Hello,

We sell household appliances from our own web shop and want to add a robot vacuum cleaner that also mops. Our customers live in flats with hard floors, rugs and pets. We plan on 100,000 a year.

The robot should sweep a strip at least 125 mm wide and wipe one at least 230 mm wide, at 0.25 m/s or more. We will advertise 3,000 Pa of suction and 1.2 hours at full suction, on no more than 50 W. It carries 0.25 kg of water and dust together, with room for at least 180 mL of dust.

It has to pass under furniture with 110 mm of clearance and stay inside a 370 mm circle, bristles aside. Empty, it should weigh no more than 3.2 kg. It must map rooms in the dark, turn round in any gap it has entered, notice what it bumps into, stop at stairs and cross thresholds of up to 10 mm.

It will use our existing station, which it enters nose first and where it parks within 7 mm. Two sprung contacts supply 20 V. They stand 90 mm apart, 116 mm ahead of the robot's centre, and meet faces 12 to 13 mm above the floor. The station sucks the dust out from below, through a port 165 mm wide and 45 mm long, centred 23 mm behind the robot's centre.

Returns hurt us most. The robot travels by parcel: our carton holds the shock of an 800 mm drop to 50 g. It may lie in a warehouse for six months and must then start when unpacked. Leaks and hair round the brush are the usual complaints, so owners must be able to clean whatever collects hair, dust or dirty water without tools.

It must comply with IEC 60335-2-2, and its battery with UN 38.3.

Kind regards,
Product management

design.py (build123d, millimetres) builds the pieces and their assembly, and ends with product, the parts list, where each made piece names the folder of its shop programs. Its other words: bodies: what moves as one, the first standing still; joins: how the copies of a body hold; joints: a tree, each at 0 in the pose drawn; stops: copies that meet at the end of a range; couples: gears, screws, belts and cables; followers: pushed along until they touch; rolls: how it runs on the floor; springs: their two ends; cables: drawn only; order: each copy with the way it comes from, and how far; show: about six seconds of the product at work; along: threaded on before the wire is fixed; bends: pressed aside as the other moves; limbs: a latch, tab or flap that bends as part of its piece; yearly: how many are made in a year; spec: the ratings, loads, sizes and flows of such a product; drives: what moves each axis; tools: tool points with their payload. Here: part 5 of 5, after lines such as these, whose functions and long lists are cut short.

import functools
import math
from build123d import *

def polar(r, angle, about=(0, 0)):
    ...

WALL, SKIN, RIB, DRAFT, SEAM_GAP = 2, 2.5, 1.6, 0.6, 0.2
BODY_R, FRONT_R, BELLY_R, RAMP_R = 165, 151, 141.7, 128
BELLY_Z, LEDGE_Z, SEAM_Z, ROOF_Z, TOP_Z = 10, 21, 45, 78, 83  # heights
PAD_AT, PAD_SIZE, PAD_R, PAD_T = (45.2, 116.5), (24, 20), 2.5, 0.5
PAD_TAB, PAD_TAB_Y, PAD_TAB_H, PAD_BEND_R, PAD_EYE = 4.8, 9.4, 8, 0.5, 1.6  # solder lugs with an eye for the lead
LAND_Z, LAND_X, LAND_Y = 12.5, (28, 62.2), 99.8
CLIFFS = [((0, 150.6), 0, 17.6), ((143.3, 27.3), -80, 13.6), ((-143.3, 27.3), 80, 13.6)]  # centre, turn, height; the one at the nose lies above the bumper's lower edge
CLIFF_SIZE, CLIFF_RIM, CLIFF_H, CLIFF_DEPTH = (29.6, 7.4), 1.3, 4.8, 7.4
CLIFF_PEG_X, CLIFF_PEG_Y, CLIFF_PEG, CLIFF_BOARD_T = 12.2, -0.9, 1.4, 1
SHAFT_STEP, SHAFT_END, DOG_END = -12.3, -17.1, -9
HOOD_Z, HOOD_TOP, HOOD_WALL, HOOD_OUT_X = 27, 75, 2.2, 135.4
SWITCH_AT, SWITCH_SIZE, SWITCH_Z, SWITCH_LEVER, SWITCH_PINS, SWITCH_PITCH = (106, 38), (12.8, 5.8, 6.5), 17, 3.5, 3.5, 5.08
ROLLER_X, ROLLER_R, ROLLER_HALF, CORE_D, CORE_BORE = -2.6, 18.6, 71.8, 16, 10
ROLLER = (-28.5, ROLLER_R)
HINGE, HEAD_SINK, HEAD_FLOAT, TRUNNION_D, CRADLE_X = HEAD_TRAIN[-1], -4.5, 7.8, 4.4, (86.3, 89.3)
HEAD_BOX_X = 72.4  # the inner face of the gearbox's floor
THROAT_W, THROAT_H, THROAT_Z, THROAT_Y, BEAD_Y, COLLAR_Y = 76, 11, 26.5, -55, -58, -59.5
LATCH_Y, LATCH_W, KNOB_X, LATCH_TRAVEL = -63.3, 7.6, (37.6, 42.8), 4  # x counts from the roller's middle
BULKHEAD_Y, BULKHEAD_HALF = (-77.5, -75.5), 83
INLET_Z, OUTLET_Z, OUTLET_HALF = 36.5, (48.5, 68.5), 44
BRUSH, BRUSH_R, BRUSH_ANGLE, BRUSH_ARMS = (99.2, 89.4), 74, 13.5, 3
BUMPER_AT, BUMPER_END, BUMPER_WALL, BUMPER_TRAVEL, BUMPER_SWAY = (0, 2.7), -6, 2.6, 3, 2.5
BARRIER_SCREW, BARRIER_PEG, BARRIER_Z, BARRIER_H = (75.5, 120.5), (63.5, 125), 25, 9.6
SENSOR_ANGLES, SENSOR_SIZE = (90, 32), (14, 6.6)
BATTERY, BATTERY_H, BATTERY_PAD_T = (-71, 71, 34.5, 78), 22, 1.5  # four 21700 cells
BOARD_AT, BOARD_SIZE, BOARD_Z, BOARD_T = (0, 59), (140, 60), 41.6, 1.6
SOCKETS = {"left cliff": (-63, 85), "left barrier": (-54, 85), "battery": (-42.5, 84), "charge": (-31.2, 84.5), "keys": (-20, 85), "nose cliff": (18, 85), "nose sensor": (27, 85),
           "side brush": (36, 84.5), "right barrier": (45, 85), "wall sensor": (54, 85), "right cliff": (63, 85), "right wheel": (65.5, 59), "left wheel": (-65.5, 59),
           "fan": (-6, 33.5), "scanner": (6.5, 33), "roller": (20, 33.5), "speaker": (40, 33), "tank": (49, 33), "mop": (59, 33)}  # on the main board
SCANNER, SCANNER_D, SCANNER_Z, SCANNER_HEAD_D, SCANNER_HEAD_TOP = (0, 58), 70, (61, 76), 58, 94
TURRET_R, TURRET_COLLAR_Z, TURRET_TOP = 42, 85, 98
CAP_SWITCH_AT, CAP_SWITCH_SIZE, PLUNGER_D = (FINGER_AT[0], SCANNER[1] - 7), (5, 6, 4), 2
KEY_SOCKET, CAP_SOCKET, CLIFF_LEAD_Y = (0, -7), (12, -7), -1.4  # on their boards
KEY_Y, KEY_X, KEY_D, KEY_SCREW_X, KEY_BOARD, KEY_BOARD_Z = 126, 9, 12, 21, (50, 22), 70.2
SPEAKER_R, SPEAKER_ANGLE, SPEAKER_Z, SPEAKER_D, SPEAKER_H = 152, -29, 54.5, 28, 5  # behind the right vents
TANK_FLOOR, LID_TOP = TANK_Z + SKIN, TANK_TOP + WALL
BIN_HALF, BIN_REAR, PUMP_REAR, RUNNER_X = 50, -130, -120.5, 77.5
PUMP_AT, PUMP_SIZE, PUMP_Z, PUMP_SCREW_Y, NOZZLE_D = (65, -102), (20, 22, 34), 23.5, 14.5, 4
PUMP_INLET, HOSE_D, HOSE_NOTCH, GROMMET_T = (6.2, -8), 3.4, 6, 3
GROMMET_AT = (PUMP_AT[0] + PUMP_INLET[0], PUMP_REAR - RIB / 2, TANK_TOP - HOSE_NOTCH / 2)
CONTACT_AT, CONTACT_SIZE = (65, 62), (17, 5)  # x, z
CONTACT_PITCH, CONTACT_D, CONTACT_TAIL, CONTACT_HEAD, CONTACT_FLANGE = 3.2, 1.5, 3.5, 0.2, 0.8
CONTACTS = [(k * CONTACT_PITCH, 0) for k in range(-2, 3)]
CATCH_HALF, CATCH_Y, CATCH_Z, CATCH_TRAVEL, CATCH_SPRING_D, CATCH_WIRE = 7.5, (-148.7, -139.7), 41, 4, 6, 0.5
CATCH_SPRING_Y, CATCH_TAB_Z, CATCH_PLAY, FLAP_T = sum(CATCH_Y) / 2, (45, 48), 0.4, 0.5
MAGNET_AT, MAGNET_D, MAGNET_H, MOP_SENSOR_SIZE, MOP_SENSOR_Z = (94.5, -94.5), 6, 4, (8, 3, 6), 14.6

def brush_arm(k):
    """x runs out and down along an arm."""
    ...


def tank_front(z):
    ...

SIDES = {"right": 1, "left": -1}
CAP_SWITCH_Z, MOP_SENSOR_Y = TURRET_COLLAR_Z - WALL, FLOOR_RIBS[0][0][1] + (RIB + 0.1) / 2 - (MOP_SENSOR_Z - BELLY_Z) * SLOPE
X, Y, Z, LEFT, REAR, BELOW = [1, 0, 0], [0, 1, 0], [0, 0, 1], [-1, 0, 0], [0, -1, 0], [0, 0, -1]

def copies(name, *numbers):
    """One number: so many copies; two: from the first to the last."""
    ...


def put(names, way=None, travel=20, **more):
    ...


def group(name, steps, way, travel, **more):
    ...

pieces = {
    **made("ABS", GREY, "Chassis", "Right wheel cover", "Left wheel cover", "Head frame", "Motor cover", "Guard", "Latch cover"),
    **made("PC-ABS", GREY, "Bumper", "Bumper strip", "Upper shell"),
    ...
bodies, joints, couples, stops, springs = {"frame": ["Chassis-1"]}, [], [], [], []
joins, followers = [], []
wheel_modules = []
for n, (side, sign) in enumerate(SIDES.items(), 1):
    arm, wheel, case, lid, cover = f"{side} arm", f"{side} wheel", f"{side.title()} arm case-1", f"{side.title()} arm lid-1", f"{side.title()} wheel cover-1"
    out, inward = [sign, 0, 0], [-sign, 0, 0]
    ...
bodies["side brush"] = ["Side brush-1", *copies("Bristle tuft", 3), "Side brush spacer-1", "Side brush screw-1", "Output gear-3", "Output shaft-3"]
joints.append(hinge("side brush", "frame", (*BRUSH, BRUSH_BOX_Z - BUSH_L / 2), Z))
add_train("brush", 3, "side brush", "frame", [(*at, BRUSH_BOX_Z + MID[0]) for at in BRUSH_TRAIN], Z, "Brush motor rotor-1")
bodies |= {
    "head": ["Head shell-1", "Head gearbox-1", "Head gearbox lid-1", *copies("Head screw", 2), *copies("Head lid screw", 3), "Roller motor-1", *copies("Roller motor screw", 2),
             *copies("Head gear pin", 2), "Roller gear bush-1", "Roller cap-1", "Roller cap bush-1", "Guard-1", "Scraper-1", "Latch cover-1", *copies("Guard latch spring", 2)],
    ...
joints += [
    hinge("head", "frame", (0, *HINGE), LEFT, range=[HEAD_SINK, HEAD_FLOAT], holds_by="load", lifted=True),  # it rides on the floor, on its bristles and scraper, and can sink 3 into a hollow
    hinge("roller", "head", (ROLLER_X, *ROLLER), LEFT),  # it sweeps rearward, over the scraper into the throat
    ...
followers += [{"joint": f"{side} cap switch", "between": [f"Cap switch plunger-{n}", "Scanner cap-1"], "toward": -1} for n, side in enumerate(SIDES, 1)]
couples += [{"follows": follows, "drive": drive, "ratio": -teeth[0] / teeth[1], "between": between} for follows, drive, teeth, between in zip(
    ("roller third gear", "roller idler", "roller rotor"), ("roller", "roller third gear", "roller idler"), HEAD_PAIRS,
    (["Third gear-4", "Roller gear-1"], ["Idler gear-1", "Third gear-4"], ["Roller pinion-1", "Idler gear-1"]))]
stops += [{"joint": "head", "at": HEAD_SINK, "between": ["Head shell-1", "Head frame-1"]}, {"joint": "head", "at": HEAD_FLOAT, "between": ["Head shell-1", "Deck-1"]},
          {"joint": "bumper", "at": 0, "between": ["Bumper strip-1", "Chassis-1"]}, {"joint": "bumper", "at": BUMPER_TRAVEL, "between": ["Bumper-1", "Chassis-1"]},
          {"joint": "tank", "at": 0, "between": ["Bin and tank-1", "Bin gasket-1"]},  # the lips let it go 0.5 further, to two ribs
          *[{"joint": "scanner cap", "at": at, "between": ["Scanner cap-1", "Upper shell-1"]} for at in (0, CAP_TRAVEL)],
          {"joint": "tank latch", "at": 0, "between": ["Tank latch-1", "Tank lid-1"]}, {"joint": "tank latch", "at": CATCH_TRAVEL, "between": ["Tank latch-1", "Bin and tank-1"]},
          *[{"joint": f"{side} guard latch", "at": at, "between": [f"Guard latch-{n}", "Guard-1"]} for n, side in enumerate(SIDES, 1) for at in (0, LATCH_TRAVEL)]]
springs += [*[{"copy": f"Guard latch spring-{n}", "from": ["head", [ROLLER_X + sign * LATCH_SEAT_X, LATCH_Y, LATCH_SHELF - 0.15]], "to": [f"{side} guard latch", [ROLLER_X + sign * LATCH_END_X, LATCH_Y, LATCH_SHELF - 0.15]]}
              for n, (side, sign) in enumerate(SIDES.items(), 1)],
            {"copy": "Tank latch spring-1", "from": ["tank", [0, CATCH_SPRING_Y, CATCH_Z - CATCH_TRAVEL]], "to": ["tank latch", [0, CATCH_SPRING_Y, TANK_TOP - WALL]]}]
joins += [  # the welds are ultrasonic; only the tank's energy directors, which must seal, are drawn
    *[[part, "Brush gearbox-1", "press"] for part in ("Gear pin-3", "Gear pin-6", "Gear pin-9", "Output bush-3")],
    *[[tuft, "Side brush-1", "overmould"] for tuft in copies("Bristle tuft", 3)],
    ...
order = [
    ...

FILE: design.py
    {"group": "floating head", "steps": [  # a user takes guard and roller out from below, with the head left in
        put("Guard-1"), put("Scraper-1", BELOW), put(copies("Guard latch", 2), Z), put(copies("Guard latch spring", 2), Z), put("Latch cover-1", Z),
        *group("roller drive", [
            put("Head gearbox-1"), put("Roller gear bush-1", X), put(["Roller motor-1", "Roller motor rotor-1"], LEFT), put(copies("Roller motor screw", 2), X), put("Roller pinion-1", X),
            put(copies("Head gear pin", 2), X), *group("idler", [put("Idler gear-1"), put("Idler bush-1", LEFT)], X, 20), put("Third gear-4", X), put("Roller gear-1", X, 30), put("Head gearbox lid-1", X), put(copies("Head lid screw", 3), X),
            put("Head shell-1", LEFT, 60), put(copies("Head screw", 2), X, 25),
            put("@roller", turn={"at": [HEAD_BOX_X + DOG_END + 1, *ROLLER], "axis": REAR, "angle": 8}, path=[[-7.4, 0, -1], [0, 0, -45]])],
            Z, 30, aside={f"Guard latch-{n}": [-sign * LATCH_TRAVEL, 0, 0] for n, sign in enumerate(SIDES.values(), 1)})]},
    *group("suction module", [  # both ends of the bellows are fitted on the bench, in the open
        put("@floating head"), put("Bellows-1", REAR, 30), put("Bulkhead-1", REAR),
        *group("deck", [put("Deck-1"), put("Fan duct-1", Z, 30), put("Fan seal-1", Z), put(["Suction fan-1", "Suction fan impeller-1"], Z, 30), put(copies("Fan screw", 3), Z, 30), put("Silencer-1", Z, 35)], Z, 60),
        put(["Spring contact block-1", *copies("Spring contact", len(CONTACTS))], REAR), put("Bin gasket-1", REAR)], Z, 75),
    put([*copies("Deck leg screw", 2), *copies("Deck screw", 2)], Z, 70),
    put(["Right wheel housing-1", "Left wheel housing-1"], Z, 60), put(copies("Housing screw", 4), Z, 60),
    *wheel_modules, put([*copies("Wheel cover screw", 4), *copies("Ledge screw", 2)], BELOW),
    put(copies("Wheel spring", 2), Z), put(copies("Spring cover", 2), Z),  # each spring is hooked on the horn and drawn over the bar, from above
    put("Battery-1", Z, 70), *group("battery cover", [put("Battery cover-1"), put("Battery pad-1", BELOW)], Z, 70), put(copies("Battery cover screw", 4), Z, 60),
    put("Main board-1", Z, 50), put(copies("Board screw", 4), Z, 40),
    *group("bin and tank", [put("Bin and tank-1"), put("Inlet flap-1", REAR, 10), put("Drip plate-1", BELOW), put("Water pump-1", Z, 65), put(copies("Pump screw", 2), Z, 55), put(["Contact pad block-1", *copies("Contact pad", len(CONTACTS))], Y),
                            put("Tank latch spring-1", Z, 30), put("Tank latch-1", Z, 30), put("Hose grommet-1", Z), put("Tank lid-1", Z), *group("filter", [put("Filter-1"), put("Prefilter-1", REAR)], Y, 30), put("Filler plug-1", Z),
                            *group("bin lid", [put("Bin lid-1"), put("Bin lid seal-1", BELOW)], Z, 20)], REAR, 100),
    *group("lid", [put("Upper shell-1"), put("Top cover-1", Z), put(copies("Top cover screw", 4), BELOW, 40), put("Scanner cap-1", Z), put(copies("Cap washer", 3), BELOW, 45), put(copies("Cap screw", 3), BELOW, 45),
                   *[put([f"Cap switch-{n}", f"Cap switch plunger-{n}"], BELOW, 45) for n in (1, 2)],
                   put(["Laser scanner-1", "Laser scanner head-1"], BELOW, 60), put(copies("Scanner screw", 4), BELOW, 35),
                   put("Keypad-1", BELOW, 40), put("Key board-1", BELOW, 40), put(copies("Key board screw", 2), BELOW, 35)], Z, 50), put(copies("Shell screw", 6), BELOW, 75),
    *group("bumper", [put("Bumper-1"), put("Bumper window-1", REAR, 100), put("Bumper cap-1", Z)], Y, 180), put("Bumper strip-1", BELOW, 25), put(copies("Strip screw", 8), BELOW),
    put("Side brush spacer-1", BELOW), put("Side brush screw-1", BELOW),
    *group("side brush", [put("Side brush-1"), *[put(f"Bristle tuft-{k + 1}", list(brush_arm(k).x_axis.direction), 30) for k in range(BRUSH_ARMS)]], BELOW, 20),
    *group("mop", [put("Mop carrier-1"), *group("tail roller", [put("Tail roller-1"), put("Tail axle-1", X)], Z, 20), put(["Tail hood-1", "Mop magnet-1"], Z), put(copies("Hook tape", 6), BELOW),
                   *group("cloth", [put("Mop cloth-1"), put("Mop band-1", Y)], BELOW, 20)], REAR, 110)]


def cable(d, *way, cores=("red rubber", "black rubber"), across=X, fanned=()):
    """Cores side by side through places (x, y, z), which lie on the frame unless a body's name follows; at the places numbered in fanned they spread to the contacts."""
    points = [Vector(place[:3]) for place in way]
    runs = [(b - a).normalized() for a, b in zip(points, points[1:])]
    headings = [runs[0], *[(a + b).normalized() for a, b in zip(runs, runs[1:])], runs[-1]]
    aside = [Vector(across)]
    for heading in headings:
        aside.append((aside[-1] - heading * aside[-1].dot(heading)).normalized())
    steps = [Vector(math.copysign(CONTACT_PITCH, side.X), 0, 0) if n in fanned or n - len(way) in fanned else side * d for n, side in enumerate(aside[1:])]
    short = lambda vector: [round(v, 2) for v in vector]
    return [{"d": d, "finish": finish, "through": [[place[3] if len(place) > 3 else "frame", short(point + step * (k - (len(cores) - 1) / 2)), short(heading)]
                                                   for place, point, step, heading in zip(way, points, steps, headings)]} for k, finish in enumerate(cores)]


def lead(d, socket, *way, **more):
    """A cable that rises from its plug on the main board."""
    top = BOARD_Z + BOARD_T  # the plugs themselves are not drawn
    return cable(d, (*SOCKETS[socket], top + 4), (*SOCKETS[socket], top + 7), *way, **more)


def handed(side, *way):
    return [(SIDES[side] * x, *rest) for x, *rest in way]


# Rails: battery 14.4 V (12 to 16.8) 5 Ah, fused at 7 A, through the battery lead (plus, thermistor, minus) and a latching main switch (DMP3013SFV), which the
#   power key turns on and the controller holds; switched off, the robot draws under 0.1 mA. 5 V 2 A and 3.3 V 2 A from two step-down converters;
#   the 3.3 V one is also fed from the dock, so that a flat robot starts there, and the controller sheds the 5 V rail and the sensors' 3.3 V in standby.
# Dock, 20 V 1.2 A from the two pads (leads soldered to their lugs): a BQ24650 charges at 1 A to 16.8 V, wakes and precharges a flat pack and watches
#   its thermistor, all without the controller.
# Wheel motors, 14.4 V 0.3 A: a DRV8870 bridge each, which brakes, and limits a stall to 0.53 A to spare the gears; wheel leads, with the 3.3 V Hall encoder; drop switches on the same plugs.
# Roller motor, 14.4 V 0.85 A: a DRV8870 bridge, which limits a stall to 2.75 A; the controller reads the battery's current and voltage, and slows the roller before the total passes 50 W; roller lead with a 3 A plug. Side brush motor, 14.4 V 0.15 A: AO3400A with shunt and diode; side brush lead.
# Fan, 14.4 V 1.7 A at full suction: its own driver, with speed input and output; fan lead. Scanner, 5 V 0.4 A: its own driver, serial line to the navigation module; scanner lead.
# Pump, 5 V 0.2 A: AO3400A with diode; tank lead, spring contacts and pump lead (5 V, pump, dry-run signal, bin present, ground). Speaker, 5 V: PAM8302 amplifier; speaker lead.
# Cliff sensors, light barriers, infrared sensors, mop sensor and keys, 3.3 V: inputs of the motion controller, each kind on a plug of its own kind; the cap's switches plug into the key board.
# The scanner's and the keys' leads have service loops, so that they are plugged with the upper shell held 120 above the chassis.
# There is no stop button: either key, a cliff or a hanging wheel stops the drives, pull-downs hold them off in a reset, and the main switch then opens.
OVER_HOOD, PAD_TAB_AT, SWITCH_PINS_Z = (HOOD_TOP + ROOF_Z) / 2, (PAD_AT[1] - PAD_TAB_Y, LAND_Z + PAD_TAB_H - PAD_TAB / 2), SWITCH_Z - SWITCH_PINS + 1
THREE = ("red rubber", "white rubber", "black rubber")
FOUR, FIVE, SIX = [(*THREE, *("yellow rubber", "blue rubber", "green rubber")[:more]) for more in (1, 2, 3)]

CLIFF_TOP = [z + CLIFF_H + CLIFF_BOARD_T for at, turn, z in CLIFFS]
HOSE_R = PUMP_AT[1] + PUMP_INLET[1] - GROMMET_AT[1]
HOSE_ARCH = [polar(HOSE_R, angle, (GROMMET_AT[1], GROMMET_AT[2] - HOSE_R)) for angle in range(0, 181, 30)]
harness = [
    lead(1.7, "battery", (-42.5, 87.5, 57.5), (-42.5, 95, 60.5), (-42.5, 102.5, 56), (-42.5, 104.5, 46), (-42.5, 101, 32), (-42.5, 90, 24.5), (-42.5, 83, 24), (-42.5, BATTERY[3] - 0.3, 24), cores=THREE),
    lead(1.1, "charge", (-31.5, 87, 54.5), (-31.5, 93, 54.5), (-32, 97, 47), (-32, 101, 28), (-37, PAD_TAB_AT[0] - 1, 20), (PAD_TAB / 2 - PAD_AT[0], *PAD_TAB_AT), cores=THREE[2:]),
    lead(1.1, "charge", (-30, 87, 54), (-27, 92, 53), (-23, 93, 45), (-14, 88.5, 34), (14, 88.5, 28), (29, 100, 21), (37, PAD_TAB_AT[0] - 1, 19.5), (PAD_AT[0] - PAD_TAB / 2, *PAD_TAB_AT), cores=THREE[:1]),
    lead(1.2, "roller", (20, 31.5, 54.5), (20, 26.5, 56), (20, 22, 52), (20, 20, 45), (22.5, 15, 41.5), (26.5, 12.8, 42.2, "head"), (29.6, 12.6, 42.4, "head")),
    lead(1, "side brush", (37, 87, 61), (40.5, 94, 68), (44.5, 101, 67), (45.9, 103.2, 61.6)),
    lead(1.2, "fan", (-7.5, 31, 55), (-14, 24, 57.5), (-22, 14, 57.5), (-25, 7, 61), (-26, 2.6, 62), cores=FOUR),
    lead(1, "scanner", (6.5, 30, 55.5), (8, 20, 60), (16, 8, 66), (32, -2, 69), (50, -2, 69), (60, 10, 69), (57, 24, 67), (44, 36, 60), (28, 52, 56.5), (12, 64, 55.5), (6.5, 69, 57.5), (6.5, 70, SCANNER_Z[0]), cores=FOUR),
    lead(0.9, "speaker", (41, 29.5, 55.5), (48, 17, 57.5), (74, -10, 57.5), (75, -42, 57.5), (90, -61, 60), (118, -66, 67.5), (*polar(SPEAKER_R - 6, SPEAKER_ANGLE), 67.5), (*polar(SPEAKER_R - 0.6, SPEAKER_ANGLE), 67.5)),
    lead(1, "tank", (51, 30, 55.5), (62, 18, 58), (80, -8, 61), (80, -42, 62), (69, -57, 62), (CONTACT_AT[0], -67.5, CONTACT_AT[1]), (CONTACT_AT[0], BULKHEAD_Y[1] + CONTACT_TAIL, CONTACT_AT[1]), cores=FIVE, fanned=(-2, -1)),
    lead(0.9, "keys", (-20, 88, 54.5), (-24, 98, 57), (-36, 108, 65), (-58, 108, 68), (-80, 100, 66), (-92, 102, 62), (-88, 112, 59), (-66, 121, 57), (-34, 123, 55), (-12, 119, 55), (-2, 119, 58.5), (0, KEY_Y + KEY_SOCKET[1], 63),
         (0, KEY_Y + KEY_SOCKET[1], KEY_BOARD_Z - 4), cores=SIX),
    *[cable(0.7, *handed(side, (CAP_SOCKET[0], KEY_Y + CAP_SOCKET[1], KEY_BOARD_Z - 4), (CAP_SOCKET[0], KEY_Y + CAP_SOCKET[1], 63.5), (18, 116, 61.5), (27, 104, 63.5), (37, 84, 66), (40.5, 62, 71), (38.5, 53, 75), (37, CAP_SWITCH_AT[1], CAP_SWITCH_Z - CAP_SWITCH_SIZE[2]))) for side in SIDES],
    lead(0.7, "mop", (61, 30.5, 55), (71, 19, 57), (86, -6, 57), (87, -44, 57), (96, -66, 53), (99, -80, 42), (96.5, -89, 29), (MAGNET_AT[0], MOP_SENSOR_Y + MOP_SENSOR_SIZE[1] / 2, MOP_SENSOR_Z + MOP_SENSOR_SIZE[2]), cores=THREE),
    lead(0.7, "nose cliff", (18.5, 88, 54), (22, 104, 52), (26, 130, 43), (17, 143, 34), (5, 146.3, 32), (1.2, 148.6, 28), (1.2, 149, CLIFF_TOP[0]), cores=THREE),
    lead(0.7, "nose sensor", (26.5, 88, 55), (23, 102, 57), (12, 124, 50), (3, 135, 43), (0, FRONT_R - 9, 42), cores=THREE),
    lead(0.7, "wall sensor", (57, 87, 56), (70, 91, 56), (96, 80, 48), (112, 72.5, 42.5), (*polar(FRONT_R - 9, SENSOR_ANGLES[1]), 42), cores=THREE),
    lead(0.7, "right barrier", (47.5, 87.5, 55), (57, 97, 56), (64, 112, 49), (63.5, 123.5, 41), (*BARRIER_PEG, BARRIER_Z + BARRIER_H), cores=THREE),
    lead(0.7, "left barrier", (-55, 88, 55), (-59, 98, 55), (-64, 112, 49), (-63.5, 123.5, 41), (-BARRIER_PEG[0], BARRIER_PEG[1], BARRIER_Z + BARRIER_H), cores=THREE),
    *[lead(1, f"{side} wheel", *handed(side, (64.5, 57, 59), (63, 49, 66.5), (63.5, 39, 64), (68, 35.5, 56), (75, 40, 52.5, f"{side} arm"), (82.8, 43, 52.5, f"{side} arm")), cores=FIVE) for side in SIDES],
    *[lead(0.7, f"{side} wheel", *handed(side, (67.5, 59, 54), (72.5, 58, 54), (75, 56, 46), (75, 50, 27), (79, 43, 17.5), (89, SWITCH_AT[1], SWITCH_PINS_Z), (SWITCH_AT[0] - SWITCH_PITCH - 0.2, SWITCH_AT[1], SWITCH_PINS_Z)), across=Y) for side in SIDES],
    *[lead(0.7, f"{side} cliff", *handed(side, (66, 84, 59), (82, 75, 73), (95, 65, OVER_HOOD), (120, 45, OVER_HOOD), (133.5, 33, OVER_HOOD), (139.8, 28.5, 71), (141, 26.9, 40), (141, 26.9, CLIFF_TOP[1])), cores=THREE, across=Y) for side in SIDES],
    cable(1, *[(CONTACT_AT[0], y, z, "tank") for y, z in ((tank_front(CONTACT_AT[1]) - SKIN - CONTACT_TAIL, CONTACT_AT[1]), (-90, 62.3), (-97.5, 65.5), (-102.5, 63), (PUMP_AT[1] - 1.5, PUMP_Z + PUMP_SIZE[2]))], cores=FIVE, fanned=(0, 1)),
    cable(HOSE_D, *[(GROMMET_AT[0], y, z, "tank") for y, z in ((HOSE_ARCH[0][0], PUMP_Z + 20), *HOSE_ARCH, (HOSE_ARCH[-1][0], TANK_FLOOR + 1))], cores=["clear"])]  # the pump's hose
cables = [core for strand in harness for core in strand]

product = {
    "name": "Robot vacuum cleaner and mop",
    "yearly": 100000,
    "pieces": pieces, "bodies": bodies, "joins": joins, "joints": joints, "couples": couples, "followers": followers, "stops": stops, "springs": springs, "order": order, "cables": cables,
    "limbs": [{"name": "inlet flap", "of": "Inlet flap-1", "box": [[-THROAT_W, -THROAT_H, -1], [THROAT_W, THROAT_H / 2 - 0.5, 2]], "at": [0, tank_front(INLET_Z) - SKIN - FLAP_T / 2, INLET_Z + THROAT_H / 2 - 0.5], "axis": LEFT, "range": [-60, 60]}],
    "tools": [{"on": "Bin and tank-1", "at": [0, BIN_REAR, INLET_Z], "payload_kg": 0.25}],
    "bends": [*[[spring, "Bumper-1"] for spring in copies("Bumper spring", 2)], ["Bin gasket-1", "Bin and tank-1"], ["Bin gasket-1", "Filter-1"],
              *[["Bellows-1", part] for part in ("Head shell-1", "Guard-1", "Latch cover-1", *copies("Guard latch", 2))]],  # the bellows rises with the head, clear of the guard
    "rolls": {"along": Y, "wheels": [["right wheel", "Tyre-1"], ["left wheel", "Tyre-2"], ["caster wheel", "Caster wheel-1"], ["tail roller", "Tail roller-1"]]},
    "drives": [
        *[{"joint": f"{side} wheel", "by": [f"Wheel motor-{n}", f"Wheel motor rotor-{n}"], "rated": 0.25, "peak": 0.45, "speed": 500} for n, side in enumerate(SIDES, 1)],
        {"joint": "roller", "by": ["Roller motor-1", "Roller motor rotor-1"], "rated": 0.06, "peak": 0.2, "speed": 7800},
        {"joint": "side brush", "by": ["Brush motor-1", "Brush motor rotor-1"], "rated": 0.05, "peak": 0.15, "speed": 780},
        {"joint": "fan", "by": ["Suction fan-1", "Suction fan impeller-1"], "rated": 0.01, "peak": 0.02, "speed": 108000},
        {"joint": "scanner", "by": ["Laser scanner-1", "Laser scanner head-1"], "rated": 0.003, "peak": 0.01, "speed": 1800}],
    "show": [{"move": {"roll": 300, "roller": 1440, "side brush": 720, "scanner": 720, "fan": 2880}, "seconds": 2.5, "steady": True},
             {"move": {"bumper": BUMPER_TRAVEL, "head": HEAD_FLOAT}, "seconds": 0.6},
             {"move": {"bumper": 0, "head": 0, "roll": 100, "roller": 2160, "side brush": 1080, "scanner": 1440, "fan": 4320}, "seconds": 1.5},
             {"move": {"tank latch": CATCH_TRAVEL}, "seconds": 0.4}, {"move": {"tank": 80}, "seconds": 1}],
    "spec": {"grams": 2800, "size": [None, None, TURRET_TOP], "volts": 14.4, "watts": 50, "run_hours": 1.2,  # at full suction
             "flows": [{"of": "air", "bar": 0.03, "in": [ROLLER_X, THROAT_Y + 2, THROAT_Z], "out": [ROLLER_X, PUMP_AT[1], INLET_Z], "open": {"inlet flap": 60}, "bore": 8}]},
}
